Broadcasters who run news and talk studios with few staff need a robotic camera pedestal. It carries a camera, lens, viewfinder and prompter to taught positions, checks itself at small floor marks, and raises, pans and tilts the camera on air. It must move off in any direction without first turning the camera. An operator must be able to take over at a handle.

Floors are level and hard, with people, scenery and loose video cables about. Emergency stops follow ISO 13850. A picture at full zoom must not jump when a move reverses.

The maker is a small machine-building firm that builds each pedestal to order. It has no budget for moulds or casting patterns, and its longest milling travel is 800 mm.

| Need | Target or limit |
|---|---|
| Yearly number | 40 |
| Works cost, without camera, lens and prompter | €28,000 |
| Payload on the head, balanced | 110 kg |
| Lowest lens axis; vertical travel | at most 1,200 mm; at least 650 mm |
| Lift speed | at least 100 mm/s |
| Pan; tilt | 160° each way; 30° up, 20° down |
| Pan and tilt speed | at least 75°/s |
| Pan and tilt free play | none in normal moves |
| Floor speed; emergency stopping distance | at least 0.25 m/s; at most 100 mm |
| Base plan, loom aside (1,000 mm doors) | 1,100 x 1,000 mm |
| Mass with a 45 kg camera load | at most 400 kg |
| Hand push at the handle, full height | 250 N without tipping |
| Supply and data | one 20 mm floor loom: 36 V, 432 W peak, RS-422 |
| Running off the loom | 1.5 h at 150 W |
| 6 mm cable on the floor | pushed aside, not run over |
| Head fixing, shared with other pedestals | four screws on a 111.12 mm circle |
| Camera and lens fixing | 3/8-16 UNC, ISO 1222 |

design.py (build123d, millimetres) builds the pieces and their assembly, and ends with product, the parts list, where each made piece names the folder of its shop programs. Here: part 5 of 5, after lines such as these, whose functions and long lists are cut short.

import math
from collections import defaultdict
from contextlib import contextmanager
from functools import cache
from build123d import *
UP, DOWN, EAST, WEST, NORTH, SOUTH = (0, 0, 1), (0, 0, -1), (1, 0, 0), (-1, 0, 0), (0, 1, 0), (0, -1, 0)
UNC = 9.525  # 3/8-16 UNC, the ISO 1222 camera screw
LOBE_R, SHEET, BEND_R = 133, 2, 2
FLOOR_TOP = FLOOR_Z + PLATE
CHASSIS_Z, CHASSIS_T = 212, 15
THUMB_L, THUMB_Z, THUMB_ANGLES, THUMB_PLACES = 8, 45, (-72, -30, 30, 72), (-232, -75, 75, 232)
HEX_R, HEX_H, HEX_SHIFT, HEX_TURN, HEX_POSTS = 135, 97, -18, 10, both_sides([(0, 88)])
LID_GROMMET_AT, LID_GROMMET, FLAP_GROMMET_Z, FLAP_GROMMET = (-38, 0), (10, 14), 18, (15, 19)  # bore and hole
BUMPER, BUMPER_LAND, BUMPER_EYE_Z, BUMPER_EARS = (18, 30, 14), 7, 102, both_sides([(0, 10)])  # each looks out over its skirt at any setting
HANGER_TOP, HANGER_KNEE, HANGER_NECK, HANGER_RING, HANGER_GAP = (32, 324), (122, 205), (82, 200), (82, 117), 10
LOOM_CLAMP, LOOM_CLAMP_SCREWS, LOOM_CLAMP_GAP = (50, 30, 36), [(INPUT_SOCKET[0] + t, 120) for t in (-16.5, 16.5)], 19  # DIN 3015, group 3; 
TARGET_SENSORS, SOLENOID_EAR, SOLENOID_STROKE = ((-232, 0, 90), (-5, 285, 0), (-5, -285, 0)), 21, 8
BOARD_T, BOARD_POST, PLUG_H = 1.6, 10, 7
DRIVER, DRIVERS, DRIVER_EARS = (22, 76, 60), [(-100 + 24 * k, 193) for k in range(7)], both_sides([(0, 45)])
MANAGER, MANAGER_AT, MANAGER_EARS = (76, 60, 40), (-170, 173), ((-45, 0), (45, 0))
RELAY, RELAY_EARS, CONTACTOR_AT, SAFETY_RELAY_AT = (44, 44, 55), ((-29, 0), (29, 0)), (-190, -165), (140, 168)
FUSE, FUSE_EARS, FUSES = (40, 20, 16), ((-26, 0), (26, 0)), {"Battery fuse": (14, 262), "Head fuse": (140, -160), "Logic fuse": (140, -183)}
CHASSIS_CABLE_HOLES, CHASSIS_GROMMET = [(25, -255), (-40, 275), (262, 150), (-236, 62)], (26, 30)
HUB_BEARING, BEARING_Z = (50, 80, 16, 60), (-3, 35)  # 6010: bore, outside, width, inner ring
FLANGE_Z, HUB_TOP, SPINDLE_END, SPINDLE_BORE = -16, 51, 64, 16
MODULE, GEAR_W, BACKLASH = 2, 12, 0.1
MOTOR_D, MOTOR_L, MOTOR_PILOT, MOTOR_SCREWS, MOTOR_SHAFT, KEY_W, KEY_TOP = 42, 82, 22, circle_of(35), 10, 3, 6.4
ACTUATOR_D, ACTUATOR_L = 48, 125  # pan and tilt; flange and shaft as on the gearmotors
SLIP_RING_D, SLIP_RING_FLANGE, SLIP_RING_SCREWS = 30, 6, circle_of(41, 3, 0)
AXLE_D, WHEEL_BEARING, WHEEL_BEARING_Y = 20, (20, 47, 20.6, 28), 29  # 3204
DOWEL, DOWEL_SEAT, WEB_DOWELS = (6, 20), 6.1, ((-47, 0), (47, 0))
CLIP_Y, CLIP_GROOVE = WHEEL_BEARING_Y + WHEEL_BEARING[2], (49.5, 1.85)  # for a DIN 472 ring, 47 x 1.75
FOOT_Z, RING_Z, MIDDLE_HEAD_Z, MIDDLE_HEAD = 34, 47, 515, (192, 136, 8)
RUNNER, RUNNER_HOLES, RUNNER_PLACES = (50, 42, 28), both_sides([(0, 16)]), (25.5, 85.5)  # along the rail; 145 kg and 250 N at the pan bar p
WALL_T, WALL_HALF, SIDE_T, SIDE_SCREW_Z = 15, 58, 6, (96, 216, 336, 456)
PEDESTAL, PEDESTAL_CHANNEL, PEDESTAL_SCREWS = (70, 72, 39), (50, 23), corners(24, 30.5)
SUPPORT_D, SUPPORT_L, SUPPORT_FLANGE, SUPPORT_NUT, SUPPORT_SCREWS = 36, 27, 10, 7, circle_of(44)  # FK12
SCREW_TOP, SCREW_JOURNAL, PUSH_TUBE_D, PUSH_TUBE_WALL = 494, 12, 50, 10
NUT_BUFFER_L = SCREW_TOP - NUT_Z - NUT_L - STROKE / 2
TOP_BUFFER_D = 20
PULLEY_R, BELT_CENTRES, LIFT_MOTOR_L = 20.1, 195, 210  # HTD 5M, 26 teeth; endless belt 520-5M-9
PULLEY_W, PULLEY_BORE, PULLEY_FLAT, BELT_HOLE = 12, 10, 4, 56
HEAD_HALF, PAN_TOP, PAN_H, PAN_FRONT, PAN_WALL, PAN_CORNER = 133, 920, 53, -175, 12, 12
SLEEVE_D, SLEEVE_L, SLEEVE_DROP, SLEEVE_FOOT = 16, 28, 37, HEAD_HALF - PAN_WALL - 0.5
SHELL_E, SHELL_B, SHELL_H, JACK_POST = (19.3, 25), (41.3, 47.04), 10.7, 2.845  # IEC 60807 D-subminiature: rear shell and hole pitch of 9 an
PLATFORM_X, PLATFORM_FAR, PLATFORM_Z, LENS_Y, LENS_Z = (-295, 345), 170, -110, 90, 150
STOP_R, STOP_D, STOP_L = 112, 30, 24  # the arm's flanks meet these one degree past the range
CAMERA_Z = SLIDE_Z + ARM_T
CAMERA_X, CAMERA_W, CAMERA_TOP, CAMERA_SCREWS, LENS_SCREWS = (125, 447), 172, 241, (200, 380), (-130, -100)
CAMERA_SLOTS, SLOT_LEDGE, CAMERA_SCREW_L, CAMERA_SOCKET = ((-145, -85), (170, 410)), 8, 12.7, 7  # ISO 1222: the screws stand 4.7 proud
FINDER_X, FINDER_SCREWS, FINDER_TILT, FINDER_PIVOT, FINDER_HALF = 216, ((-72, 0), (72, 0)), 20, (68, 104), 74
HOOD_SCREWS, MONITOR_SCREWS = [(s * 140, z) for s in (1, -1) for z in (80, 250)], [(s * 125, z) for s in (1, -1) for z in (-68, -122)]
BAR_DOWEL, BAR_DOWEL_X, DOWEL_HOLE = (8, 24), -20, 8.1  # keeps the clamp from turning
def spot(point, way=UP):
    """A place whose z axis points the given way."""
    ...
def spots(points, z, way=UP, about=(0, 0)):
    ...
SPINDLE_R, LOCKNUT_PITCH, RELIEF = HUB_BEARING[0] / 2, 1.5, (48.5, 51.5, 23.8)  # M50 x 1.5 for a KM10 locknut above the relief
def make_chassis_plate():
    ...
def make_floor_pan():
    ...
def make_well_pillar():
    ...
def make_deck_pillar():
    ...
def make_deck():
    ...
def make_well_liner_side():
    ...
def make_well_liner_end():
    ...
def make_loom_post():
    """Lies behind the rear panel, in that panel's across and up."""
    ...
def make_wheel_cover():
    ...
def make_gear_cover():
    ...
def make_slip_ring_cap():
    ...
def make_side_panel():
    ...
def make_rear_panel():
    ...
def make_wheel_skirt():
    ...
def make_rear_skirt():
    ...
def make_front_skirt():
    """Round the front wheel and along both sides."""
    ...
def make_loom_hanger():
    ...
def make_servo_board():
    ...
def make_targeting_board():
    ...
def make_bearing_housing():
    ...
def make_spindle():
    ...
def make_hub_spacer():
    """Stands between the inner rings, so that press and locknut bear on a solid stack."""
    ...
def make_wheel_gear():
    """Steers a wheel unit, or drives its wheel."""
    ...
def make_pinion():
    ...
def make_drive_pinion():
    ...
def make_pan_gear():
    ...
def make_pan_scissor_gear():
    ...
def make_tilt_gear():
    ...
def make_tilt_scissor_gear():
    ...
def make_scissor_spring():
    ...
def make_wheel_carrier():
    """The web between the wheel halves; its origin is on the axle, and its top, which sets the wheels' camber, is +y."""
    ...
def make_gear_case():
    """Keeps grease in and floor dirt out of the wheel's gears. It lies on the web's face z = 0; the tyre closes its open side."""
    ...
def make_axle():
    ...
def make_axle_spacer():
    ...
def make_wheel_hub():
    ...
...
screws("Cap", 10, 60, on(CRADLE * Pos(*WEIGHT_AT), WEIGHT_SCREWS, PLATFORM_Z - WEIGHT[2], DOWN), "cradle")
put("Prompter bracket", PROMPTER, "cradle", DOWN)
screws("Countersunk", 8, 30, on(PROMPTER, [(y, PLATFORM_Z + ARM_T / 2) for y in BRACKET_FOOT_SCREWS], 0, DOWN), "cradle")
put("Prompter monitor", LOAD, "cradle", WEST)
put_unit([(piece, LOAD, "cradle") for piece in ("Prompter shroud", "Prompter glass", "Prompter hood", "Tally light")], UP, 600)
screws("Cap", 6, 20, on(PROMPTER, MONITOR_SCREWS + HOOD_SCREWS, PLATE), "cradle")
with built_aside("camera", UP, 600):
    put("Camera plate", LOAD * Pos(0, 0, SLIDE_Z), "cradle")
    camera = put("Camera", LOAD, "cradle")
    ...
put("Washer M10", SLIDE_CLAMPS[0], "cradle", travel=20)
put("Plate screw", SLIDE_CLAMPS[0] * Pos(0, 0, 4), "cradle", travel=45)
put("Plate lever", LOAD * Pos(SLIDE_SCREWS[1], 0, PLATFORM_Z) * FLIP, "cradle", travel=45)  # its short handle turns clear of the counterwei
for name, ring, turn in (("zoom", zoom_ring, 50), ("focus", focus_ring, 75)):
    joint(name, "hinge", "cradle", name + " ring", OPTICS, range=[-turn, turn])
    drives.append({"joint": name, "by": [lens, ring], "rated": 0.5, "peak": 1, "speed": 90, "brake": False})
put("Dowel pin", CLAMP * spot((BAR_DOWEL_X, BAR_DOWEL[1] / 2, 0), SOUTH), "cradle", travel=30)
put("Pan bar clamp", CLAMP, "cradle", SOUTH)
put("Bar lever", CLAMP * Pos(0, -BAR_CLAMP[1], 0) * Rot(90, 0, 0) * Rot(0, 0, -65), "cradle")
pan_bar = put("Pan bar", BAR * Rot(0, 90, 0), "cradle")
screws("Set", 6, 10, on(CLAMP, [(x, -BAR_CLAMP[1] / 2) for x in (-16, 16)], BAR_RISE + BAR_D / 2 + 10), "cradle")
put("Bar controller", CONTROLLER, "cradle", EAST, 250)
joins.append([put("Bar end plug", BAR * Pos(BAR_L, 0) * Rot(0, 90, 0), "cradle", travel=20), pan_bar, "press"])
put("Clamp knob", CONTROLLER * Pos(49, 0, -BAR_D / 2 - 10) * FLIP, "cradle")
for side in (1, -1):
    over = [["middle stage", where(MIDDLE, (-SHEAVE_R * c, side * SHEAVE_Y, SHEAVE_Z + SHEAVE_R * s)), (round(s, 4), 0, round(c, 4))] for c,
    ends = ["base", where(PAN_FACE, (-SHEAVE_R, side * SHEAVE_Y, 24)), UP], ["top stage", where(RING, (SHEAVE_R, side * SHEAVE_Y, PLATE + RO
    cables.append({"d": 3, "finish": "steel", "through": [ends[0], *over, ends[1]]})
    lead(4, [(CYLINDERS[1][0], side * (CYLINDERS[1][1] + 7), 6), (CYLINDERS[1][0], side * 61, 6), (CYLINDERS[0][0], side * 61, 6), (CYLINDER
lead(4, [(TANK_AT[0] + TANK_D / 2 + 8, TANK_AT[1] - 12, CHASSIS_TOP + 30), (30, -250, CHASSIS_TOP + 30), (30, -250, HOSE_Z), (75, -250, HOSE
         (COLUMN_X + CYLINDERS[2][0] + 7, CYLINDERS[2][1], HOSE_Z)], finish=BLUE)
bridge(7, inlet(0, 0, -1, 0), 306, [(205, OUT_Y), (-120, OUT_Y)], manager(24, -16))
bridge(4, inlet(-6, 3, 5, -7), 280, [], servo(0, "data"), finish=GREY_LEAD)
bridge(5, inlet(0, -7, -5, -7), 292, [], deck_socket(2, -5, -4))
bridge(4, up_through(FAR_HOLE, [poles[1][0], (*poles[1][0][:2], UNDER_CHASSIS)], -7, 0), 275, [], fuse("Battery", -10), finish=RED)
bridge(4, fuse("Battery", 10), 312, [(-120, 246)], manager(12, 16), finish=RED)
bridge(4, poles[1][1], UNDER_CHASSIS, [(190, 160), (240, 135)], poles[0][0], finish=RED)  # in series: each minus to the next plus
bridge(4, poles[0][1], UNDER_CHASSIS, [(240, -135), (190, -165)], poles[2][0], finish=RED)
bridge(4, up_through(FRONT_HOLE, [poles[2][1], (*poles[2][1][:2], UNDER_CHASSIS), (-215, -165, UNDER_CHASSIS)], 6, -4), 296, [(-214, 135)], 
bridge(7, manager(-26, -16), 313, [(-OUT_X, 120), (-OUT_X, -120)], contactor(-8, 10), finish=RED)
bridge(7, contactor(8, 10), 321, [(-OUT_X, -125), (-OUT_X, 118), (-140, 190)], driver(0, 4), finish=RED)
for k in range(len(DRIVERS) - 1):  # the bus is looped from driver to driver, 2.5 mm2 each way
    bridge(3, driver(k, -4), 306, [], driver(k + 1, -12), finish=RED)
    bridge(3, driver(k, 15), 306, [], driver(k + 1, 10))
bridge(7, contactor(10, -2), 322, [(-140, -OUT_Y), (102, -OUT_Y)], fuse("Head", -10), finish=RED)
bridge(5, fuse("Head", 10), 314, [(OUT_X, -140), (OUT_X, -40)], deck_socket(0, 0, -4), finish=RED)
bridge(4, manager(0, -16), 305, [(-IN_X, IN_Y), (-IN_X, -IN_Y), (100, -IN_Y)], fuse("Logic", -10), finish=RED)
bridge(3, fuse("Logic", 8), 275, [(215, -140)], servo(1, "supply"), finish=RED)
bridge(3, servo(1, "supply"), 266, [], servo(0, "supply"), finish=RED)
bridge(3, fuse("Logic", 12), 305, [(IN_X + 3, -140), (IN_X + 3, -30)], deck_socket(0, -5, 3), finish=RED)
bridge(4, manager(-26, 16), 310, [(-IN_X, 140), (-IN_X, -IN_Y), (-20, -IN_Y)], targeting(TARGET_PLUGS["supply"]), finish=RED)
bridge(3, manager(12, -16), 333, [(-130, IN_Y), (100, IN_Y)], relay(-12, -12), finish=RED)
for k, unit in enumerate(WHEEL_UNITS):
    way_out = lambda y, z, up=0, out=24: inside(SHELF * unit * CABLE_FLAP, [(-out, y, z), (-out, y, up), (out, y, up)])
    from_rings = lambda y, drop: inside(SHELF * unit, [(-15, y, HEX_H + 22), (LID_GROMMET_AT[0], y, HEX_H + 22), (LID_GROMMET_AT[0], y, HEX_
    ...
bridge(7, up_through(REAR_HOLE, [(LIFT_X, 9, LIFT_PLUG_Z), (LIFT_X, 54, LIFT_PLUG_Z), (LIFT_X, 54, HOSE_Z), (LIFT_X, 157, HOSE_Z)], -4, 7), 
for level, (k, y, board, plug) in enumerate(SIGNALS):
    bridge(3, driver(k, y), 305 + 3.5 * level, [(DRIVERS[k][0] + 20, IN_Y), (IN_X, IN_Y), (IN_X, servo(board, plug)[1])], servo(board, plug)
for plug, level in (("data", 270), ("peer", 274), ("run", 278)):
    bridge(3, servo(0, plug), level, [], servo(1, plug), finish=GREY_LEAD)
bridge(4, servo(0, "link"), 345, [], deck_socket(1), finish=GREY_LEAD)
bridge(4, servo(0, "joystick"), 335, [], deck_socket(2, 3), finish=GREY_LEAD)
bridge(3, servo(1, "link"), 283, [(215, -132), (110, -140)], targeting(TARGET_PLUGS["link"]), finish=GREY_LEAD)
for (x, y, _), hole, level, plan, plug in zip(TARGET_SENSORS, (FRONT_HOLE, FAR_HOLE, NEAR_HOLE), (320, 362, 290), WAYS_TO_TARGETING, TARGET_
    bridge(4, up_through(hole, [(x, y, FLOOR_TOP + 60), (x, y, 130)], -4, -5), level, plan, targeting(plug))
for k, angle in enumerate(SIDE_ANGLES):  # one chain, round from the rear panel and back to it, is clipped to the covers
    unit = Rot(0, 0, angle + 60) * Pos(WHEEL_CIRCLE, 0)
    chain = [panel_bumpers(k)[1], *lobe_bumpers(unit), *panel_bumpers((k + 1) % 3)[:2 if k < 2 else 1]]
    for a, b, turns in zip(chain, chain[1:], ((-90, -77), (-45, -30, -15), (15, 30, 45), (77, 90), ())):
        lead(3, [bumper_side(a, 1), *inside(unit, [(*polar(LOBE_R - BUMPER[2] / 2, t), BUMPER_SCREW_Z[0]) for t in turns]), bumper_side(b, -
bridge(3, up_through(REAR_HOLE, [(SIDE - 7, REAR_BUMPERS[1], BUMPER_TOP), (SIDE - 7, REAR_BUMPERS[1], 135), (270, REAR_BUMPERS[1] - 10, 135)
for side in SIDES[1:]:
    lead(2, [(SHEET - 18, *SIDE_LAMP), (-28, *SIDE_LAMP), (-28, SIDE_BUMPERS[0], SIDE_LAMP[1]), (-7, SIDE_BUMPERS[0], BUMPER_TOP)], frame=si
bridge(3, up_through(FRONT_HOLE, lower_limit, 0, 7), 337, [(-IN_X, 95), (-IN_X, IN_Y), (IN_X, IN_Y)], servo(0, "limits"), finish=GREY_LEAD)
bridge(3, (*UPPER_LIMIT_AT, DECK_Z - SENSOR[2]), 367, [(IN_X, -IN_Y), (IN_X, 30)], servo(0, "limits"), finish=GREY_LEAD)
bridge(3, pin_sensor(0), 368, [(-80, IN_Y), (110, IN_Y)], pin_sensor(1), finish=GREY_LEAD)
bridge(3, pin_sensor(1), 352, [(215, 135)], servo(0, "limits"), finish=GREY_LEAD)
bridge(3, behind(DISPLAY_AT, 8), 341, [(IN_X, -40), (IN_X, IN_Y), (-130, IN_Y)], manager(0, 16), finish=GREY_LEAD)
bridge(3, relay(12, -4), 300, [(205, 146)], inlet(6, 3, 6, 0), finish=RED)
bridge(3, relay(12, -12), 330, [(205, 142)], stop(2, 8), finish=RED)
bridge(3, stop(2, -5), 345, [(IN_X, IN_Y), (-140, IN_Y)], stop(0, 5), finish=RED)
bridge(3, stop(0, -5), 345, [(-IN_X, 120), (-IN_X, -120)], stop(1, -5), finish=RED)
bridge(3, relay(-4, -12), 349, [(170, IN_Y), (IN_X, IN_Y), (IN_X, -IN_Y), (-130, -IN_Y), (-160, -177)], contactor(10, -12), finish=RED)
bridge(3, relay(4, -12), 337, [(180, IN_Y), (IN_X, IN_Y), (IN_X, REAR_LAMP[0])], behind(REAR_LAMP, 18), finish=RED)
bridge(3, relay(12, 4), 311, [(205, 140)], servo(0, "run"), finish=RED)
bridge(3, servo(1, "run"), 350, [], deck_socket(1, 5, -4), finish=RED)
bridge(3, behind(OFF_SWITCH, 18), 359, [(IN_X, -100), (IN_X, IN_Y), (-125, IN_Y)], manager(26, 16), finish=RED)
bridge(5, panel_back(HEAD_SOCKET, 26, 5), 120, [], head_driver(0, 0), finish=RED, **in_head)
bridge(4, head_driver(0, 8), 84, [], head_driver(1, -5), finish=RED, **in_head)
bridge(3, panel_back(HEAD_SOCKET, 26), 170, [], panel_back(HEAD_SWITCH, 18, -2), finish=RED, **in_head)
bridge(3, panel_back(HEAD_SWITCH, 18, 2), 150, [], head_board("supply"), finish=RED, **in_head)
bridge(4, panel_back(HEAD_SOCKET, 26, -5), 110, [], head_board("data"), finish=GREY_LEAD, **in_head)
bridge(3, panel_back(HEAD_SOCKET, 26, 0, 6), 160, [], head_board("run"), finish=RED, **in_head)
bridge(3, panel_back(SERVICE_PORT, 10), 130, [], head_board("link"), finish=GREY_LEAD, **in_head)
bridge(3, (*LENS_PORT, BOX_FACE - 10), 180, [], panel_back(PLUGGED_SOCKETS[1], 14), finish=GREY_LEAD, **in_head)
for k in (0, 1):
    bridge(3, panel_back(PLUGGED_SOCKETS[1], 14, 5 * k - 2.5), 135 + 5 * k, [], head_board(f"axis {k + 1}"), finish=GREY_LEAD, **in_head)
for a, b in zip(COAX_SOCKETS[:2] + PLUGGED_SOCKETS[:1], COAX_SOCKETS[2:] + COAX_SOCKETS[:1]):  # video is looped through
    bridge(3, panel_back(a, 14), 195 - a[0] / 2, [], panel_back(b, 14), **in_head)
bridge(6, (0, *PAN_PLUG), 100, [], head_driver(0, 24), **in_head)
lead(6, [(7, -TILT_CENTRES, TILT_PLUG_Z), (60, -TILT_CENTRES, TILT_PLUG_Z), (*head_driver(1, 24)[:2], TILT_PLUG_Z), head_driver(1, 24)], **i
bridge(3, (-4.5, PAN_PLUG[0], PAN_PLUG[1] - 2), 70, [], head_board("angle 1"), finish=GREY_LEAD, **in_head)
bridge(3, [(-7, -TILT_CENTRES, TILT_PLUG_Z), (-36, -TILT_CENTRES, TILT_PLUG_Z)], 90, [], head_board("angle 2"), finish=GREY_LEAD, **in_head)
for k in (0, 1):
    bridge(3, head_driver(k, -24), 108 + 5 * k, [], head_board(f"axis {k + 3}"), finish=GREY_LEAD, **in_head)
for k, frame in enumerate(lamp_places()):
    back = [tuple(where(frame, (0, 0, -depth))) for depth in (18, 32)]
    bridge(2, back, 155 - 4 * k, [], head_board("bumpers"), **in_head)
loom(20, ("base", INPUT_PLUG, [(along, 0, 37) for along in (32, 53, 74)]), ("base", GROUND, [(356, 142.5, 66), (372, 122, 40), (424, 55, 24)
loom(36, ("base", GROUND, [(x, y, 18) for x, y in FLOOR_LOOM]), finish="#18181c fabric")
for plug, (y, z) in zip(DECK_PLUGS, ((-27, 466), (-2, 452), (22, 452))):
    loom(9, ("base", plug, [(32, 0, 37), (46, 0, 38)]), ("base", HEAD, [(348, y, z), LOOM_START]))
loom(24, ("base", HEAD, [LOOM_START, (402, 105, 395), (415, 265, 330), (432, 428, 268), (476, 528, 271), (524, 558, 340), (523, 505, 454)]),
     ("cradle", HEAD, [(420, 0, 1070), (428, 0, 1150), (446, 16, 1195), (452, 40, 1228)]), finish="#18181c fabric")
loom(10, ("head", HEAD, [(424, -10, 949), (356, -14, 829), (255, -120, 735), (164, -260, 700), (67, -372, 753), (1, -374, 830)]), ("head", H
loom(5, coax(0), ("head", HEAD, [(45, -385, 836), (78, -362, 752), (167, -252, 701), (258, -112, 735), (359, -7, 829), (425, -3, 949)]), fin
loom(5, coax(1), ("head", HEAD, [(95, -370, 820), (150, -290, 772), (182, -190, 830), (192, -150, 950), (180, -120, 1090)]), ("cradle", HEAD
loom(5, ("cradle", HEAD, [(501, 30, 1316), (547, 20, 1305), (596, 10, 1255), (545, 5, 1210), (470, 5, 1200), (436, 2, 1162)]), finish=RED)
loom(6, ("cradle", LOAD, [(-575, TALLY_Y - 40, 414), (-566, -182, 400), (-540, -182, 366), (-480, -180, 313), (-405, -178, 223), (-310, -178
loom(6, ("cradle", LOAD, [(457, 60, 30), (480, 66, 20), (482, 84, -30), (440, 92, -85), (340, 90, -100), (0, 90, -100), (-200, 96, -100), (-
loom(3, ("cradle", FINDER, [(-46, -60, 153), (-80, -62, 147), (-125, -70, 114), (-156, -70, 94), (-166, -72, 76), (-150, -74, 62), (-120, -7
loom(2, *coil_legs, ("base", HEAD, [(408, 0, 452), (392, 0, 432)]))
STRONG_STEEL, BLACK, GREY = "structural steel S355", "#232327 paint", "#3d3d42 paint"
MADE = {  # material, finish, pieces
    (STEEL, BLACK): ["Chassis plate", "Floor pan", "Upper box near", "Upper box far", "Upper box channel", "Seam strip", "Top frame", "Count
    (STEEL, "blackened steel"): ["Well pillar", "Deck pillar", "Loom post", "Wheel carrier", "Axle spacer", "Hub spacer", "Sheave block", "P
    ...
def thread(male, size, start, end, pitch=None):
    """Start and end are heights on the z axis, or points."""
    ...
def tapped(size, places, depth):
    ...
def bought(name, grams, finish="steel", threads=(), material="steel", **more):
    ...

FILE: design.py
def piece_list():
    gearmotor = "brushless servo motor 36 V 70 W with 26:1 gearhead and Hall encoder"
    lift_gearmotor = "brushless servo motor 36 V 200 W with 4:1 gearhead, 1.3 N m spring-applied brake and absolute multi-turn encoder"
    actuator = "servo actuator 36 V 70 W with play-free 50:1 strain wave gear, 0.4 N m spring-applied brake and absolute multi-turn encoder"
    hub, wheel, slip = "ball bearing 6010-2RS 50x80x16", "double-row ball bearing 3204-2RS 20x47x20.6", "slip ring 12 x 5 A with absolute angle encoder"
    gas, ball, support = "gas cylinder 25 x 380, 14 mm ram, 150 bar, with a flow restrictor in its port", "ball screw 1605 with flanged nut DIN 69051", "ball screw support bearing unit FK12"
    guide = "linear guide ISO 12090 size 20, 480 mm rail with two short preloaded runners of 12.7 kN static"
    solenoid, lens, finder, prompter = "push solenoid actuator 24 V 6 W with return spring", "studio zoom lens with zoom and focus servo motors", "5 inch studio viewfinder", "15 inch prompter hood with glass and tally"
    plastic, fine = dict(finish="black plastic", material="ABS"), lambda depth: [thread(True, 8, 0, -depth, 0.75)]
    socket_threads = [thread(True, 22, 0, -26, 1.5), thread(True, 20, 3, 14, 1)]
    pieces = {name: {"folder": name.lower().replace(" ", "_"), "material": material, "finish": finish} for (material, finish), names in MADE.items() for name in names}
    pieces |= {name: {"bought": f"{SCREW_STANDARD[name.split()[0]]} {name.split()[-1]}"} for name in placed if name.split()[0] in SCREW_STANDARD and " screw M" in name}
    return pieces | {
        "Gearmotor": bought(gearmotor, 440, BLACK, tapped(4, spots(MOTOR_SCREWS, 0, DOWN), 12)),
        "Gearmotor shaft": bought(gearmotor, 60, threads=[thread(False, 5, FLANGE_Z - GEAR_W + 0.2, FLANGE_Z - 0.8)]),
        "Head actuator": bought(actuator, 890, BLACK, tapped(4, spots(MOTOR_SCREWS, 0, DOWN), 12)),
        "Head actuator shaft": bought(actuator, 60, threads=[thread(False, 5, FLANGE_Z - GEAR_W + 0.2, FLANGE_Z - 0.8)]),
        "Lift motor": bought(lift_gearmotor, 2500, BLACK), "Lift motor shaft": bought(lift_gearmotor, 70),
        "Hub bearing outer": bought(hub, 170), "Hub bearing inner": bought(hub, 90),
        "Wheel bearing outer": bought(wheel, 110), "Wheel bearing inner": bought(wheel, 50),
        "Guide rail": bought(guide, 1060), "Guide runner": bought(guide, 150, threads=tapped(5, spots(RUNNER_HOLES, RUNNER[2]), 7)),
        "Locknut": bought("self-locking locknut M50x1.5, size KM10", 140, threads=[thread(False, 2 * SPINDLE_R, 0, 11, LOCKNUT_PITCH)]),
        "Shaft washer M5": bought("washer DIN 9021 M5", 1.5), "Axle washer M8": bought("washer DIN 9021 M8", 6), "Washer M10": bought("heavy washer DIN 6340 M10", 16),
        "Clinch nut M3": {"bought": "CLINCH M3"}, "Clinch nut M4": {"bought": "CLINCH M4"}, "Nut M6": {"bought": "ISO4035 M6"}, "Washer M8": {"bought": "ISO7089 M8"},
        "Dowel pin": {"bought": "ISO2338 8x24"}, "Dowel pin 6": {"bought": "ISO2338 6x20"},
        "Hub circlip": bought("circlip DIN 472 47x1.75", 7, "blackened steel", material="spring steel", flexible=True),
        "Hanger spacer": bought("spacer sleeve 4.3 x 8 x 10", 3), "Clamp spacer": bought("spacer sleeve 6.4 x 16 x 19", 25),
        "Cable clamp": bought("cable clamp DIN 3015, group 1, 6 mm", 15, "#2f7a3a plastic", material="PP"),
        "Loom clamp": bought("cable clamp DIN 3015, group 3, 20 mm, with cover plate", 75, "black plastic", material="PA6"),
        "Cable ring": bought("self-adhesive cable ring 76 x 20", 6, "black plastic", material="PA6"),
        "Pan stop sleeve": bought("polyurethane sleeve 10 x 16 x 28, 90 Shore A", 4, "#b5762a plastic", material="polyurethane"),
        "Pan stop screw": bought("socket cap screw M10x40, threaded to the head", 33, "blackened steel", [thread(True, 10, 0, -PAN_WALL - SLEEVE_L)]),
        "Tilt stop": bought("stop roller 30 x 24, polyurethane on a steel bush", 40, "#b5762a plastic"),
        "Tyre": bought("polyurethane tread 150 x 34, 80 Shore A", 210, "#b5762a plastic", material="polyurethane"),
        "Slip ring": bought(slip, 90, threads=tapped(3, spots(SLIP_RING_SCREWS, -SHEET), SLIP_RING_FLANGE), **plastic), "Slip ring rotor": bought(slip, 50, **plastic),
        "Rope sheave": bought("rope sheave 50 mm, ball bearing on a stud M8", 140, threads=[thread(True, 8, 0, -11)]),
        "Rope terminal": bought("swage stud M6 for 3 mm wire rope", 9, threads=[thread(True, 6, 0, -9)]),
        "Rope adjuster": bought("swage stud M6x30 for 3 mm wire rope", 13, threads=[thread(True, 6, 0, -30)]),
        "Gas cylinder": bought(gas, 880, BLACK, [thread(True, 8, 0, -9)]), "Gas ram": bought(gas, 560, "chrome", [thread(False, 6, 0, -14)]),
        "Gas reservoir": bought("nitrogen reservoir 1.4 l, 150 bar, with charging and relief valves", 4600, "#55555a paint"),
        "Ball screw": bought(ball, 690, threads=[thread(True, SCREW_JOURNAL, 1 + PULLEY_W, PEDESTAL[2] + SUPPORT_FLANGE - SUPPORT_L + 2, 1), thread(False, 8, SCREW_TOP - FLOOR_TOP, SCREW_TOP - FLOOR_TOP - 16)]), "Ball nut": bought(ball, 210),
        "Screw support": bought(support, 230, "blackened steel"),
        "Screw support sleeve": bought(support, 40, threads=[thread(False, SCREW_JOURNAL, SUPPORT_L, SUPPORT_L + SUPPORT_NUT, 1)]),
        "Belt pulley": bought("timing pulley HTD 26-5M-09", 40, "aluminium", tapped(4, [spot((PULLEY_R, 0, PULLEY_W / 2), EAST)], PULLEY_R - PULLEY_FLAT), "aluminium"),
        "Lift belt": bought("endless timing belt HTD 520-5M-9", 20, "black rubber", material="rubber"),
        "Rubber buffer": bought("polyurethane buffer 30 x 14, 90 Shore A, stud M6", 18, "black rubber", [thread(True, 6, 0, -9)], "rubber"),
        "Top buffer": bought("polyurethane buffer 20 x 10, 90 Shore A, stud M6", 8, "black rubber", [thread(True, 6, 0, -SIDE_T)], "rubber"),
        "Nut buffer": bought("rubber buffer ring 28 x 17", 8, "black rubber", material="rubber"), "Rubber pad": {"bought": "FOOT 10x3"},
        "Battery": bought("sealed lead-acid battery 12 V 18 Ah", 5800, **plastic),
        "Battery strap": bought("hook-and-loop strap 25 mm", 20, "#18181c fabric", material="fabric"),
        **{name: bought(f"fuse holder with a {amps} A 58 V blade fuse", 25, **plastic) for name, amps in (("Battery fuse", 25), ("Head fuse", 10), ("Logic fuse", 2))},
        "Chassis grommet": bought("rubber grommet 26 x 30 for a 15 mm wall", 5, "black rubber", material="rubber"),
        "Solenoid": bought(solenoid, 230), "Solenoid plunger": bought(solenoid, 60, threads=[thread(False, 6, -0.5, 10)]),
        "Target sensor": bought("optical floor target sensor 5 V, stud M6", 8, threads=[thread(True, 6, -0.5, 8)], **plastic),
        "Small grommet": bought("rubber grommet 10 x 14", 0.6, "black rubber", material="rubber"), "Large grommet": bought("rubber grommet 15 x 19", 1, "black rubber", material="rubber"),
        "Motor driver": bought("brushless servo driver 20-60 V, 8 A continuous, 16 A peak, with brake output and dynamic braking", 160, "#27447a paint", material="aluminium"),
        "Power manager": bought("DC UPS module 36 V 25 A with charger, low-voltage cut-off, bypass, remote switch input, fuses and 24 V 2 A output", 350, "aluminium", material="aluminium"),
        "Contactor": bought("DC contactor 50 A, coil 24 V 3 W with suppressor", 190, **plastic),
        "Safety relay": bought("emergency stop safety relay 24 V with monitored reset, one instant and one 0.5 s delayed contact", 160, "#e0c020 plastic", material="PC"),
        "Limit sensor": bought("proximity limit sensor 5 V, 12 mm range", 15, **plastic),
        "Bumper sensor": bought("wide-beam optical bumper sensor 5 V, 60 degrees, 200 mm range", 15, threads=tapped(3, spots(BUMPER_EARS, 0), 8), **plastic),
        "Charge display": bought("LED charge display 36 V", 20, "#e0281e plastic", material="PC"),
        "Stop button": bought("emergency stop button 22 mm, twist release, 2 NC 6 A", 45, "#d02a20 plastic", socket_threads[:1], "PC"),
        "Round socket": bought("keyed circular panel socket, 12 poles, 16 A", 35, "aluminium", socket_threads, "aluminium"),
        "Angle plug": bought("keyed circular angle plug with cable clamp, 12 poles, 16 A", 70, "#77777c paint", [thread(False, 20, 4, 14.2, 1)], "aluminium"),
        "Coaxial socket": bought("coaxial panel socket 75 ohm", 8, "chrome", fine(14), "brass"),
        "Coaxial plug": bought("push-on coaxial plug 75 ohm", 12, "chrome", material="brass"),
        "Lens socket": bought("keyed snap-in panel socket 8 mm, 6 poles", 8, "chrome", fine(14), "brass"), "Lens plug": bought("keyed snap-in plug 8 mm, 6 poles", 12, "chrome", material="brass"),
        "Amber lamp": bought("LED panel lamp 8 mm 5 V, amber", 4, "#f0a020 plastic", fine(18), "PC"), "Reset button": bought("illuminated push button 8 mm 24 V, red", 4, "#e0281e plastic", fine(18), "PC"),
        "Toggle switch": bought("toggle switch 8 mm, 48 V 3 A", 7, "chrome", fine(18), "brass"),
        "Panel nut M8": {"bought": "ISO4035 M8x0.75"}, "Panel nut M22": bought("panel nut M22x1.5", 7, threads=[thread(False, 22, 0, 5, 1.5)]),
        "Service port": bought("D-sub socket, 9 poles", 7), "Lens port": bought("D-sub socket, 25 poles", 12, "blackened steel"),
        "Jack post": bought("D-sub jack post 4-40 UNC", 1, threads=[thread(True, JACK_POST, 0, -6.4, 0.635)]), "Jack post nut": bought("nut 4-40 UNC", 0.17, threads=[thread(False, JACK_POST, 0, 1.6, 0.635)]),
        "Thumb screw": bought("knurled thumb screw M4x8", 5, threads=[thread(True, 4, 0, -THUMB_L)]),
        "Board standoff": bought("hexagon standoff M3x10, male-female", 2, "brass", [thread(True, 3, 0, -6), thread(False, 3, BOARD_POST, 2)], "brass"),
        "Cover standoff": bought("hexagon standoff M5x95, male-female", 40, threads=[thread(True, 5, 0, -10), thread(False, 5, HEX_H - SHEET, HEX_H - SHEET - 12)]),
        "Plate lever": bought("clamping lever 3/8-16 UNC x 38, short handle", 100, "chrome", [thread(True, UNC, 0, -38)]), "Bar lever": bought("clamping lever M10x52", 130, "chrome", [thread(True, 10, 0, -52)]),
        "Bar controller": bought("pan bar joystick controller 5 V", 450, threads=tapped(6, [spot((49, 0, -19), DOWN)], 6.4), **plastic),
        "Camera screw": bought("socket cap screw 3/8-16 UNC x 1/2 inch", 16, "blackened steel", [thread(True, UNC, 0, -CAMERA_SCREW_L)]),
        "Plate screw": bought("socket cap screw 3/8-16 UNC x 38", 30, "blackened steel", [thread(True, UNC, 0, -38)]),
        "Bar end plug": bought("tube end plug 25 x 2", 2.5, "black plastic", material="LDPE"),
        "Clamp knob": bought("clamping knob M6x10", 15, "black plastic", [thread(True, 6, 0, -10)]),
        "Camera": bought("studio television camera", 15000, BLACK, tapped(UNC, spots([(x, 0) for x in CAMERA_SCREWS], CAMERA_Z, DOWN), CAMERA_SOCKET) + tapped(6, spots(FINDER_SCREWS, CAMERA_TOP, UP, (FINDER_X, 0)), 14), "aluminium"),
        "Lens": bought(lens, 7500, BLACK, tapped(UNC, [spot((0, CAMERA_Z - LENS_Z, x), SOUTH) for x in LENS_SCREWS], CAMERA_SOCKET), "aluminium"),
        "Zoom ring": bought(lens, 250, BLACK, material="aluminium"), "Focus ring": bought(lens, 500, BLACK, material="aluminium"),
        "Camera cover": bought("mesh dust cover for camera and lens", 450, "#46423f plastic", material="fabric"),
        "Viewfinder foot": bought("viewfinder mount", 700, "#606068 paint", material="aluminium"), "Finder knob": bought("knurled knob M6x20", 15, "#606068 plastic", [thread(True, 6, 0, -20)]),
        "Viewfinder": bought(finder, 2000, "#c4c4cc paint", tapped(6, finder_pivots(0), 14), "aluminium"), "Viewfinder hood": bought(finder, 100, **plastic),
        "Prompter shroud": bought(prompter, 1500, "#9a9aa6 paint", tapped(6, [spot((PROMPTER_X, y, z), EAST) for y, z in HOOD_SCREWS], 12), "aluminium"),
        "Prompter glass": bought(prompter, 1450, "clear", material="glass"), "Prompter hood": bought(prompter, 650, "#6f6672 plastic", material="ABS"), "Tally light": bought(prompter, 100, "#cfc4c0 plastic", material="PC"),
        "Prompter monitor": bought("15 inch prompter monitor", 11500, GREY, tapped(6, [spot((PROMPTER_X, y, z), EAST) for y, z in MONITOR_SCREWS], 12))}


if __name__ == "__main__":
    assembly = Compound(children=[
        *[at * make_floor_pan() for at in placed["Floor pan"]],  # Floor pan
        *[at * make_dowel_pin(*DOWEL) for at in placed["Dowel pin 6"]],  # Dowel pin 6
        *[at * make_rubber_buffer(30, FOOT_Z - FLOOR_TOP, 9) for at in placed["Rubber buffer"]],  # Rubber buffer
        *[at * make_rope_terminal(9) for at in placed["Rope terminal"]],  # Rope terminal
        *[at * make_sensor() for at in placed["Limit sensor"]],  # Limit sensor
        *[at * make_screw_pedestal() for at in placed["Screw pedestal"]],  # Screw pedestal
        *[at * make_screw_support() for at in placed["Screw support"]],  # Screw support
        *[at * make_ring(SCREW_JOURNAL, 19, SUPPORT_L + SUPPORT_NUT) for at in placed["Screw support sleeve"]],  # Screw support sleeve
        *[at * make_ball_screw() for at in placed["Ball screw"]],  # Ball screw
        *[at * make_ball_nut() for at in placed["Ball nut"]],  # Ball nut
        *[at * make_belt_pulley() for at in placed["Belt pulley"]],  # Belt pulley
        *[at * make_ring(17, 28, NUT_BUFFER_L) for at in placed["Nut buffer"]],  # Nut buffer
        *[at * make_ring(8.4, 24, 2) for at in placed["Axle washer M8"]],  # Axle washer M8
        *[at * make_push_tube() for at in placed["Push tube"]],  # Push tube
        *[at * make_motor_mount() for at in placed["Motor mount"]],  # Motor mount
        *[at * make_lift_motor() for at in placed["Lift motor"]],  # Lift motor
        *[at * make_lift_motor_shaft() for at in placed["Lift motor shaft"]],  # Lift motor shaft
        *[at * make_lift_belt() for at in placed["Lift belt"]],  # Lift belt
        *[at * make_fixed_mast() for at in placed["Fixed mast"]],  # Fixed mast
        *[at * make_guide_rail() for at in placed["Guide rail"]],  # Guide rail
        *[at * make_guide_runner() for at in placed["Guide runner"]],  # Guide runner
        *[at * make_gas_cylinder() for at in placed["Gas cylinder"]],  # Gas cylinder
        *[at * make_gas_ram() for at in placed["Gas ram"]],  # Gas ram
        *[at * make_middle_foot() for at in placed["Middle foot"]],  # Middle foot
        *[at * make_mast_front() for at in placed["Mast front"]],  # Mast front
        *[at * make_mast_rear() for at in placed["Mast rear"]],  # Mast rear
        *[at * make_mast_side() for at in placed["Mast side"]],  # Mast side
        *[at * make_top_foot() for at in placed["Top foot"]],  # Top foot
        *[at * make_nut(6, 10, 3) for at in placed["Nut M6"]],  # Nut M6
        *[at * make_rope_terminal(30) for at in placed["Rope adjuster"]],  # Rope adjuster
        *[at * make_rubber_pad() for at in placed["Rubber pad"]],  # Rubber pad
        *[at * make_carriage_front() for at in placed["Carriage front"]],  # Carriage front
        *[at * make_carriage_rear() for at in placed["Carriage rear"]],  # Carriage rear
        *[at * make_top_collar() for at in placed["Top collar"]],  # Top collar
        *[at * make_rubber_buffer(TOP_BUFFER_D, 10, SIDE_T) for at in placed["Top buffer"]],  # Top buffer
        *[at * make_middle_head() for at in placed["Middle head"]],  # Middle head
        *[at * make_sheave_block() for at in placed["Sheave block"]],  # Sheave block
        *[at * make_rope_sheave() for at in placed["Rope sheave"]],  # Rope sheave
        *[at * make_top_frame() for at in placed["Top frame"]],  # Top frame
        *[at * make_upper_box_near() for at in placed["Upper box near"]],  # Upper box near
        *[at * make_seam_strip() for at in placed["Seam strip"]],  # Seam strip
        *[at * make_upper_box_far() for at in placed["Upper box far"]],  # Upper box far
        *[at * make_upper_box_channel() for at in placed["Upper box channel"]],  # Upper box channel
        *[at * make_lower_box_near() for at in placed["Lower box near"]],  # Lower box near
        *[at * make_lower_box_far() for at in placed["Lower box far"]],  # Lower box far
        *[at * make_lower_box_lid() for at in placed["Lower box lid"]],  # Lower box lid
        *[at * make_clinch_nut(4) for at in placed["Clinch nut M4"]],  # Clinch nut M4
        *[at * make_battery() for at in placed["Battery"]],  # Battery
        *[at * make_battery_strap() for at in placed["Battery strap"]],  # Battery strap
        *[at * make_solenoid() for at in placed["Solenoid"]],  # Solenoid
        *[at * make_solenoid_plunger() for at in placed["Solenoid plunger"]],  # Solenoid plunger
        *[at * make_target_sensor() for at in placed["Target sensor"]],  # Target sensor
        *[at * make_well_pillar() for at in placed["Well pillar"]],  # Well pillar
        *[at * make_loom_post() for at in placed["Loom post"]],  # Loom post
        *[at * make_chassis_plate() for at in placed["Chassis plate"]],  # Chassis plate
        *[at * make_grommet(*CHASSIS_GROMMET, CHASSIS_T) for at in placed["Chassis grommet"]],  # Chassis grommet
        *[at * make_deck_pillar() for at in placed["Deck pillar"]],  # Deck pillar
        *[at * make_bearing_housing() for at in placed["Bearing housing"]],  # Bearing housing
        *[at * make_outer_ring(HUB_BEARING) for at in placed["Hub bearing outer"]],  # Hub bearing outer
        *[at * make_inner_ring(HUB_BEARING) for at in placed["Hub bearing inner"]],  # Hub bearing inner
        *[at * make_hub_spacer() for at in placed["Hub spacer"]],  # Hub spacer
        *[at * make_spindle() for at in placed["Spindle"]],  # Spindle
        *[at * make_locknut() for at in placed["Locknut"]],  # Locknut
        *[at * make_gearmotor(MOTOR_D, MOTOR_L) for at in placed["Gearmotor"]],  # Gearmotor
        *[at * make_gearmotor_shaft() for at in placed["Gearmotor shaft"]],  # Gearmotor shaft
        *[at * make_pinion() for at in placed["Pinion"]],  # Pinion
        *[at * make_ring(5.3, 15, 1.2) for at in placed["Shaft washer M5"]],  # Shaft washer M5
        *[at * make_wheel_gear() for at in placed["Wheel gear"]],  # Wheel gear
        *[at * make_wheel_carrier() for at in placed["Wheel carrier"]],  # Wheel carrier
        *[at * make_cable_clamp() for at in placed["Cable clamp"]],  # Cable clamp
        *[at * make_axle() for at in placed["Axle"]],  # Axle
        *[at * make_drive_pinion() for at in placed["Drive pinion"]],  # Drive pinion
        *[at * make_gear_case() for at in placed["Gear case"]],  # Gear case
        *[at * make_axle_spacer() for at in placed["Axle spacer"]],  # Axle spacer
        *[at * make_wheel_hub() for at in placed["Wheel hub"]],  # Wheel hub
        *[at * make_tyre() for at in placed["Tyre"]],  # Tyre
        *[at * make_outer_ring(WHEEL_BEARING) for at in placed["Wheel bearing outer"]],  # Wheel bearing outer
        *[at * make_inner_ring(WHEEL_BEARING) for at in placed["Wheel bearing inner"]],  # Wheel bearing inner
        *[at * make_circlip(41, CLIP_GROOVE[0], 1.75) for at in placed["Hub circlip"]],  # Hub circlip
        *[at * make_well_liner_side() for at in placed["Well liner side"]],  # Well liner side
        *[at * make_cable_ring() for at in placed["Cable ring"]],  # Cable ring
        *[at * make_well_liner_end() for at in placed["Well liner end"]],  # Well liner end
        *[at * make_standoff(3, 5.5, BOARD_POST, 6) for at in placed["Board standoff"]],  # Board standoff
        *[at * make_servo_board() for at in placed["Servo board"]],  # Servo board
        *[at * make_targeting_board() for at in placed["Targeting board"]],  # Targeting board
        *[at * make_module(DRIVER, tuple(DRIVER_EARS)) for at in placed["Motor driver"]],  # Motor driver
        *[at * make_module(MANAGER, MANAGER_EARS) for at in placed["Power manager"]],  # Power manager
        *[at * make_module(RELAY, RELAY_EARS) for at in placed["Contactor"]],  # Contactor
        *[at * make_module(RELAY, RELAY_EARS) for at in placed["Safety relay"]],  # Safety relay
        *[at * make_module(FUSE, FUSE_EARS) for at in placed["Battery fuse"]],  # Battery fuse
        *[at * make_module(FUSE, FUSE_EARS) for at in placed["Head fuse"]],  # Head fuse
        *[at * make_module(FUSE, FUSE_EARS) for at in placed["Logic fuse"]],  # Logic fuse
        *[at * make_gas_reservoir() for at in placed["Gas reservoir"]],  # Gas reservoir
        *[at * make_standoff(5, 8, HEX_H - SHEET, 10) for at in placed["Cover standoff"]],  # Cover standoff
        *[at * make_slip_ring() for at in placed["Slip ring"]],  # Slip ring

        *[at * make_slip_ring_rotor() for at in placed["Slip ring rotor"]],  # Slip ring rotor
        *[at * make_gear_cover() for at in placed["Gear cover"]],  # Gear cover
        *[at * make_grommet(*LID_GROMMET) for at in placed["Small grommet"]],  # Small grommet
        *[at * make_grommet(*FLAP_GROMMET) for at in placed["Large grommet"]],  # Large grommet
        *[at * make_slip_ring_cap() for at in placed["Slip ring cap"]],  # Slip ring cap
        *[at * make_wheel_cover() for at in placed["Wheel cover"]],  # Wheel cover
        *[at * make_bumper_sensor() for at in placed["Bumper sensor"]],  # Bumper sensor
        *[at * make_rear_panel() for at in placed["Rear panel"]],  # Rear panel
        *[at * make_panel_part("lamp") for at in placed["Reset button"]],  # Reset button
        *[at * make_nut(8, 13, 4) for at in placed["Panel nut M8"]],  # Panel nut M8
        *[at * make_panel_part("toggle") for at in placed["Toggle switch"]],  # Toggle switch
        *[at * make_panel_part("socket") for at in placed["Round socket"]],  # Round socket
        *[at * make_nut(22, 25, 5) for at in placed["Panel nut M22"]],  # Panel nut M22
        *[at * make_clinch_nut(3) for at in placed["Clinch nut M3"]],  # Clinch nut M3
        *[at * make_charge_display() for at in placed["Charge display"]],  # Charge display
        *[at * make_ring(4.3, 8, HANGER_GAP) for at in placed["Hanger spacer"]],  # Hanger spacer
        *[at * make_loom_hanger() for at in placed["Loom hanger"]],  # Loom hanger
        *[at * make_side_panel() for at in placed["Side panel"]],  # Side panel
        *[at * make_panel_part("lamp") for at in placed["Amber lamp"]],  # Amber lamp
        *[at * make_angle_plug() for at in placed["Angle plug"]],  # Angle plug
        *[at * make_ring(6.4, 16, LOOM_CLAMP_GAP) for at in placed["Clamp spacer"]],  # Clamp spacer
        *[at * make_loom_clamp() for at in placed["Loom clamp"]],  # Loom clamp
        *[at * make_front_skirt() for at in placed["Front skirt"]],  # Front skirt
        *[at * make_wheel_skirt() for at in placed["Wheel skirt"]],  # Wheel skirt
        *[at * make_rear_skirt() for at in placed["Rear skirt"]],  # Rear skirt
        *[at * make_thumb_screw() for at in placed["Thumb screw"]],  # Thumb screw
        *[at * make_deck() for at in placed["Deck"]],  # Deck
        *[at * make_panel_part("stop") for at in placed["Stop button"]],  # Stop button
        *[at * make_lock_lug() for at in placed["Lock lug"]],  # Lock lug
        *[at * make_locking_pin() for at in placed["Locking pin"]],  # Locking pin
        *[at * make_neck() for at in placed["Neck"]],  # Neck
        *[at * make_top_plate() for at in placed["Top plate"]],  # Top plate
        *[at * make_dowel_pin(*BAR_DOWEL) for at in placed["Dowel pin"]],  # Dowel pin
        *[at * make_pan_stop_ring() for at in placed["Pan stop ring"]],  # Pan stop ring
        *[at * make_pan_scissor_gear() for at in placed["Pan scissor gear"]],  # Pan scissor gear
        *[at * make_scissor_spring() for at in placed["Scissor spring"]],  # Scissor spring
        *[at * make_pan_gear() for at in placed["Pan gear"]],  # Pan gear
        *[at * make_pan_base() for at in placed["Pan base"]],  # Pan base
        *[at * make_arch_plate() for at in placed["Arch plate"]],  # Arch plate
        *[at * make_gearmotor(ACTUATOR_D, ACTUATOR_L) for at in placed["Head actuator"]],  # Head actuator
        *[at * make_gearmotor_shaft() for at in placed["Head actuator shaft"]],  # Head actuator shaft
        *[at * make_ring(10.05, SLEEVE_D, SLEEVE_L) for at in placed["Pan stop sleeve"]],  # Pan stop sleeve
        *[at * make_screw("Cap", 10, PAN_WALL + SLEEVE_L) for at in placed["Pan stop screw"]],  # Pan stop screw
        *[at * make_pan_under_cover() for at in placed["Pan under cover"]],  # Pan under cover
        *[at * make_tilt_gear() for at in placed["Tilt gear"]],  # Tilt gear
        *[at * make_tilt_scissor_gear() for at in placed["Tilt scissor gear"]],  # Tilt scissor gear
        *[at * make_gear_guard() for at in placed["Gear guard"]],  # Gear guard
        *[at * make_ring(10.2, STOP_D, STOP_L) for at in placed["Tilt stop"]],  # Tilt stop
        *[at * make_cheek() for at in placed["Cheek"]],  # Cheek
        *[at * make_tilt_cover() for at in placed["Tilt cover"]],  # Tilt cover
        *[at * make_electronics_cover() for at in placed["Electronics cover"]],  # Electronics cover
        *[at * make_connector_panel() for at in placed["Connector panel"]],  # Connector panel
        *[at * make_panel_part("coax") for at in placed["Coaxial socket"]],  # Coaxial socket
        *[at * make_panel_part("coax") for at in placed["Lens socket"]],  # Lens socket
        *[at * make_port(SHELL_E) for at in placed["Service port"]],  # Service port
        *[at * make_jack_post() for at in placed["Jack post"]],  # Jack post
        *[at * make_nut(JACK_POST, 4.75, 1.6) for at in placed["Jack post nut"]],  # Jack post nut
        *[at * make_port(SHELL_B) for at in placed["Lens port"]],  # Lens port
        *[at * make_trimmer_door() for at in placed["Trimmer door"]],  # Trimmer door
        *[at * make_coax_plug() for at in placed["Coaxial plug"]],  # Coaxial plug
        *[at * make_coax_plug() for at in placed["Lens plug"]],  # Lens plug
        *[at * make_cradle_arm() for at in placed["Cradle arm"]],  # Cradle arm
        *[at * make_platform() for at in placed["Platform"]],  # Platform
        *[at * make_platform_hanger() for at in placed["Platform hanger"]],  # Platform hanger
        *[at * make_ring(8.4, 16, 1.6) for at in placed["Washer M8"]],  # Washer M8
        *[at * make_counterweight() for at in placed["Counterweight"]],  # Counterweight
        *[at * make_prompter_bracket() for at in placed["Prompter bracket"]],  # Prompter bracket
        *[at * make_prompter_monitor() for at in placed["Prompter monitor"]],  # Prompter monitor
        *[at * make_prompter_shroud() for at in placed["Prompter shroud"]],  # Prompter shroud
        *[at * make_prompter_glass() for at in placed["Prompter glass"]],  # Prompter glass
        *[at * make_prompter_hood() for at in placed["Prompter hood"]],  # Prompter hood
        *[at * make_tally_light() for at in placed["Tally light"]],  # Tally light
        *[at * make_camera_plate() for at in placed["Camera plate"]],  # Camera plate
        *[at * make_camera() for at in placed["Camera"]],  # Camera
        *[at * make_lens() for at in placed["Lens"]],  # Lens
        *[at * make_lens_ring(100, 118, ZOOM_X) for at in placed["Zoom ring"]],  # Zoom ring
        *[at * make_lens_ring(128, 152, FOCUS_X) for at in placed["Focus ring"]],  # Focus ring
        *[at * make_screw("Cap", UNC, CAMERA_SCREW_L) for at in placed["Camera screw"]],  # Camera screw
        *[at * make_camera_cover() for at in placed["Camera cover"]],  # Camera cover
        *[at * make_viewfinder_foot() for at in placed["Viewfinder foot"]],  # Viewfinder foot
        *[at * make_viewfinder() for at in placed["Viewfinder"]],  # Viewfinder
        *[at * make_viewfinder_hood() for at in placed["Viewfinder hood"]],  # Viewfinder hood
        *[at * make_finder_knob() for at in placed["Finder knob"]],  # Finder knob
        *[at * make_ring(10.5, 28, 4) for at in placed["Washer M10"]],  # Washer M10
        *[at * make_screw("Cap", UNC, 38) for at in placed["Plate screw"]],  # Plate screw
        *[at * make_clamp_lever(UNC, 38, 44, 0.65) for at in placed["Plate lever"]],  # Plate lever
        *[at * make_pan_bar_clamp() for at in placed["Pan bar clamp"]],  # Pan bar clamp
        *[at * make_clamp_lever(10, 52, 62, 0.5) for at in placed["Bar lever"]],  # Bar lever
        *[at * make_pan_bar() for at in placed["Pan bar"]],  # Pan bar
        *[at * make_bar_controller() for at in placed["Bar controller"]],  # Bar controller
        *[at * make_bar_end_plug() for at in placed["Bar end plug"]],  # Bar end plug
        *[at * make_clamp_knob() for at in placed["Clamp knob"]],  # Clamp knob
        *[at * make_screw("Button", 3, 6) for at in placed["Button screw M3x6"]],  # Button screw M3x6
        *[at * make_screw("Button", 3, 8) for at in placed["Button screw M3x8"]],  # Button screw M3x8
        *[at * make_screw("Button", 3, 16) for at in placed["Button screw M3x16"]],  # Button screw M3x16
        *[at * make_screw("Button", 4, 6) for at in placed["Button screw M4x6"]],  # Button screw M4x6
        *[at * make_screw("Button", 4, 8) for at in placed["Button screw M4x8"]],  # Button screw M4x8
        *[at * make_screw("Button", 4, 10) for at in placed["Button screw M4x10"]],  # Button screw M4x10
        *[at * make_screw("Button", 4, 20) for at in placed["Button screw M4x20"]],  # Button screw M4x20
        *[at * make_screw("Button", 5, 10) for at in placed["Button screw M5x10"]],  # Button screw M5x10
        *[at * make_screw("Button", 5, 12) for at in placed["Button screw M5x12"]],  # Button screw M5x12
        *[at * make_screw("Button", 6, 20) for at in placed["Button screw M6x20"]],  # Button screw M6x20
        *[at * make_screw("Button", 6, 25) for at in placed["Button screw M6x25"]],  # Button screw M6x25
        *[at * make_screw("Button", 8, 16) for at in placed["Button screw M8x16"]],  # Button screw M8x16
        *[at * make_screw("Cap", 3, 10) for at in placed["Cap screw M3x10"]],  # Cap screw M3x10
        *[at * make_screw("Cap", 4, 12) for at in placed["Cap screw M4x12"]],  # Cap screw M4x12
        *[at * make_screw("Cap", 4, 16) for at in placed["Cap screw M4x16"]],  # Cap screw M4x16
        *[at * make_screw("Cap", 4, 35) for at in placed["Cap screw M4x35"]],  # Cap screw M4x35
        *[at * make_screw("Cap", 5, 16) for at in placed["Cap screw M5x16"]],  # Cap screw M5x16
        *[at * make_screw("Cap", 5, 20) for at in placed["Cap screw M5x20"]],  # Cap screw M5x20
        *[at * make_screw("Cap", 5, 35) for at in placed["Cap screw M5x35"]],  # Cap screw M5x35
        *[at * make_screw("Cap", 5, 45) for at in placed["Cap screw M5x45"]],  # Cap screw M5x45
        *[at * make_screw("Cap", 6, 20) for at in placed["Cap screw M6x20"]],  # Cap screw M6x20
        *[at * make_screw("Cap", 6, 25) for at in placed["Cap screw M6x25"]],  # Cap screw M6x25
        *[at * make_screw("Cap", 6, 30) for at in placed["Cap screw M6x30"]],  # Cap screw M6x30
        *[at * make_screw("Cap", 6, 35) for at in placed["Cap screw M6x35"]],  # Cap screw M6x35
        *[at * make_screw("Cap", 6, 70) for at in placed["Cap screw M6x70"]],  # Cap screw M6x70
        *[at * make_screw("Cap", 8, 16) for at in placed["Cap screw M8x16"]],  # Cap screw M8x16
        *[at * make_screw("Cap", 8, 25) for at in placed["Cap screw M8x25"]],  # Cap screw M8x25
        *[at * make_screw("Cap", 8, 35) for at in placed["Cap screw M8x35"]],  # Cap screw M8x35
        *[at * make_screw("Cap", 8, 40) for at in placed["Cap screw M8x40"]],  # Cap screw M8x40
        *[at * make_screw("Cap", 8, 55) for at in placed["Cap screw M8x55"]],  # Cap screw M8x55
        *[at * make_screw("Cap", 10, 40) for at in placed["Cap screw M10x40"]],  # Cap screw M10x40
        *[at * make_screw("Cap", 10, 60) for at in placed["Cap screw M10x60"]],  # Cap screw M10x60
        *[at * make_screw("Countersunk", 4, 25) for at in placed["Countersunk screw M4x25"]],  # Countersunk screw M4x25
        *[at * make_screw("Countersunk", 5, 16) for at in placed["Countersunk screw M5x16"]],  # Countersunk screw M5x16
        *[at * make_screw("Countersunk", 5, 20) for at in placed["Countersunk screw M5x20"]],  # Countersunk screw M5x20
        *[at * make_screw("Countersunk", 6, 20) for at in placed["Countersunk screw M6x20"]],  # Countersunk screw M6x20
        *[at * make_screw("Countersunk", 6, 25) for at in placed["Countersunk screw M6x25"]],  # Countersunk screw M6x25
        *[at * make_screw("Countersunk", 8, 20) for at in placed["Countersunk screw M8x20"]],  # Countersunk screw M8x20
        *[at * make_screw("Countersunk", 8, 25) for at in placed["Countersunk screw M8x25"]],  # Countersunk screw M8x25
        *[at * make_screw("Countersunk", 8, 30) for at in placed["Countersunk screw M8x30"]],  # Countersunk screw M8x30
        *[at * make_screw("Countersunk", 10, 30) for at in placed["Countersunk screw M10x30"]],  # Countersunk screw M10x30
        *[at * make_screw("Countersunk", 10, 40) for at in placed["Countersunk screw M10x40"]],  # Countersunk screw M10x40
        *[at * make_screw("Set", 4, 10) for at in placed["Set screw M4x10"]],  # Set screw M4x10
        *[at * make_screw("Set", 6, 10) for at in placed["Set screw M6x10"]],  # Set screw M6x10
        *[at * make_screw("Set", 6, 20) for at in placed["Set screw M6x20"]],  # Set screw M6x20
    ])

    product = {
        "name": "Robotic studio camera pedestal",
        "yearly": 40,
        "pieces": piece_list(),
        "bodies": bodies,
        "joins": joins,
        "joints": joints,
        "couples": couples,
        "stops": stops,
        "followers": followers,
        "drives": drives,
        "rolls": {"along": EAST, "wheels": wheels},
        "tools": [{"on": "Camera plate-1", "at": where(LOAD), "payload_kg": 110}],  # 145 kg less the head, balanced about the tilt axis

        # Rails. 36 V, 4 A nominal and 12 A peak, by the floor loom and the input socket to the power manager, which charges three 12 V 18 Ah batteries in series (4 mm2 leads, 25 A fuse at their plus).
        # Drive bus 36 V 25 A: manager, contactor, 7 mm cable, then a red and a black wire along the seven base drivers. Head bus: contactor, 10 A fuse, 1 mm2 cores by deck socket 1 to the head's two drivers.
        # Logic 36 V 1.5 A: manager, 2 A fuse, both base servo boards and, by deck socket 1 and the head's switch, the third; it stays up in a stop. Each board makes its own 5 V 0.5 A.
        # Control 24 V 2 A: manager to the targeting board and the safety relay, so that the batteries alone can drive the pedestal. The off switch turns the manager off, and with it every rail.
        # Stop loop 24 V 0.1 A: safety relay, the three stop buttons, and by the input socket the desk's contact (off the loom, a jumper plug). It closes again only on the reset button, whose lamp shows a stop.
        # The relay's instant contact is the run signal, which gates ENABLE on all three boards: the drivers brake their motors and let the brakes fall in. Its delayed contact then drops the contactor.
        # Drivers 1 to 7 (8 A, 16 A peak): steer 1 to 3, drive 1 to 3, lift; a motor takes 2.3 A and 7 A peak, the lift 6.5 A and 13 A peak.
        # Each motor's 6 or 7 mm cable carries its phases, Hall encoder and brake. A drive motor's ends on both sides of its slip ring (two rings a phase).
        # Servo board 1 has all that must stop travel: axes 1 to 4 to the three drives and the lift, angle 1 to the lift's absolute encoder (by its driver), limits to both limit sensors and the two pin sensors
        # in series, bumpers to the chain of 15 sensors and the side lamps, joystick by deck socket 3 to the bar controller's coiled cord.
        # Servo board 2: axes 1 to 3 to the steering drivers, angles 1 to 3 to the slip rings' absolute encoders. The two boards talk by their peer plugs.
        # RS-422: input socket, boards 1 and 2, deck socket 2, head. Targeting board: three 4 mm leads, each to a solenoid (24 V 0.25 A) and its floor sensor; its link plug goes to board 2.
        # The servo boards' 36 V leads end in JST VH plugs, the three target leads in JST PH (2 A) and all other leads to boards in JST XH, so that no 36 V lead fits a 5 V plug, and no other lead a solenoid's 24 V outlet
        # Head board: axes 3 and 4 to the pan and tilt drivers, angles 1 and 2 to their actuators' absolute encoders, axes 1 and 2 (zoom and focus) to the lens socket and port, bumpers plug to the three lamps.
        # The camera's own supply and video pass from the input socket by deck socket 3 and the head loom to the camera, which feeds viewfinder, prompter and tally. The manager feeds the charge display.
        "cables": cables,
        "order": order[0],
        "show": [{"move": {"roll": 300, "lift": 170, "pan": -35, "tilt": -12}, "seconds": 1.8},
                 {"move": {"steer 1": 90, "steer 2": 90, "steer 3": 90, "lift": -140, "pan": 60, "tilt": 22, "zoom": 45, "focus": -60}, "seconds": 2.6},
                 {"move": {"steer 1": 0, "steer 2": 0, "steer 3": 0, "lift": 0, "pan": 0, "tilt": 0, "zoom": 0, "focus": 0}, "seconds": 1.6},
                 {"move": {"roll": 0}, "seconds": 1},
                 {"move": {f"target sensor {k}": SOLENOID_STROKE for k in (1, 2, 3)}, "seconds": 0.3}],
        "spec": {"grams": 239000 + 35000 + 45000, "volts": 36, "watts": 432},
    }
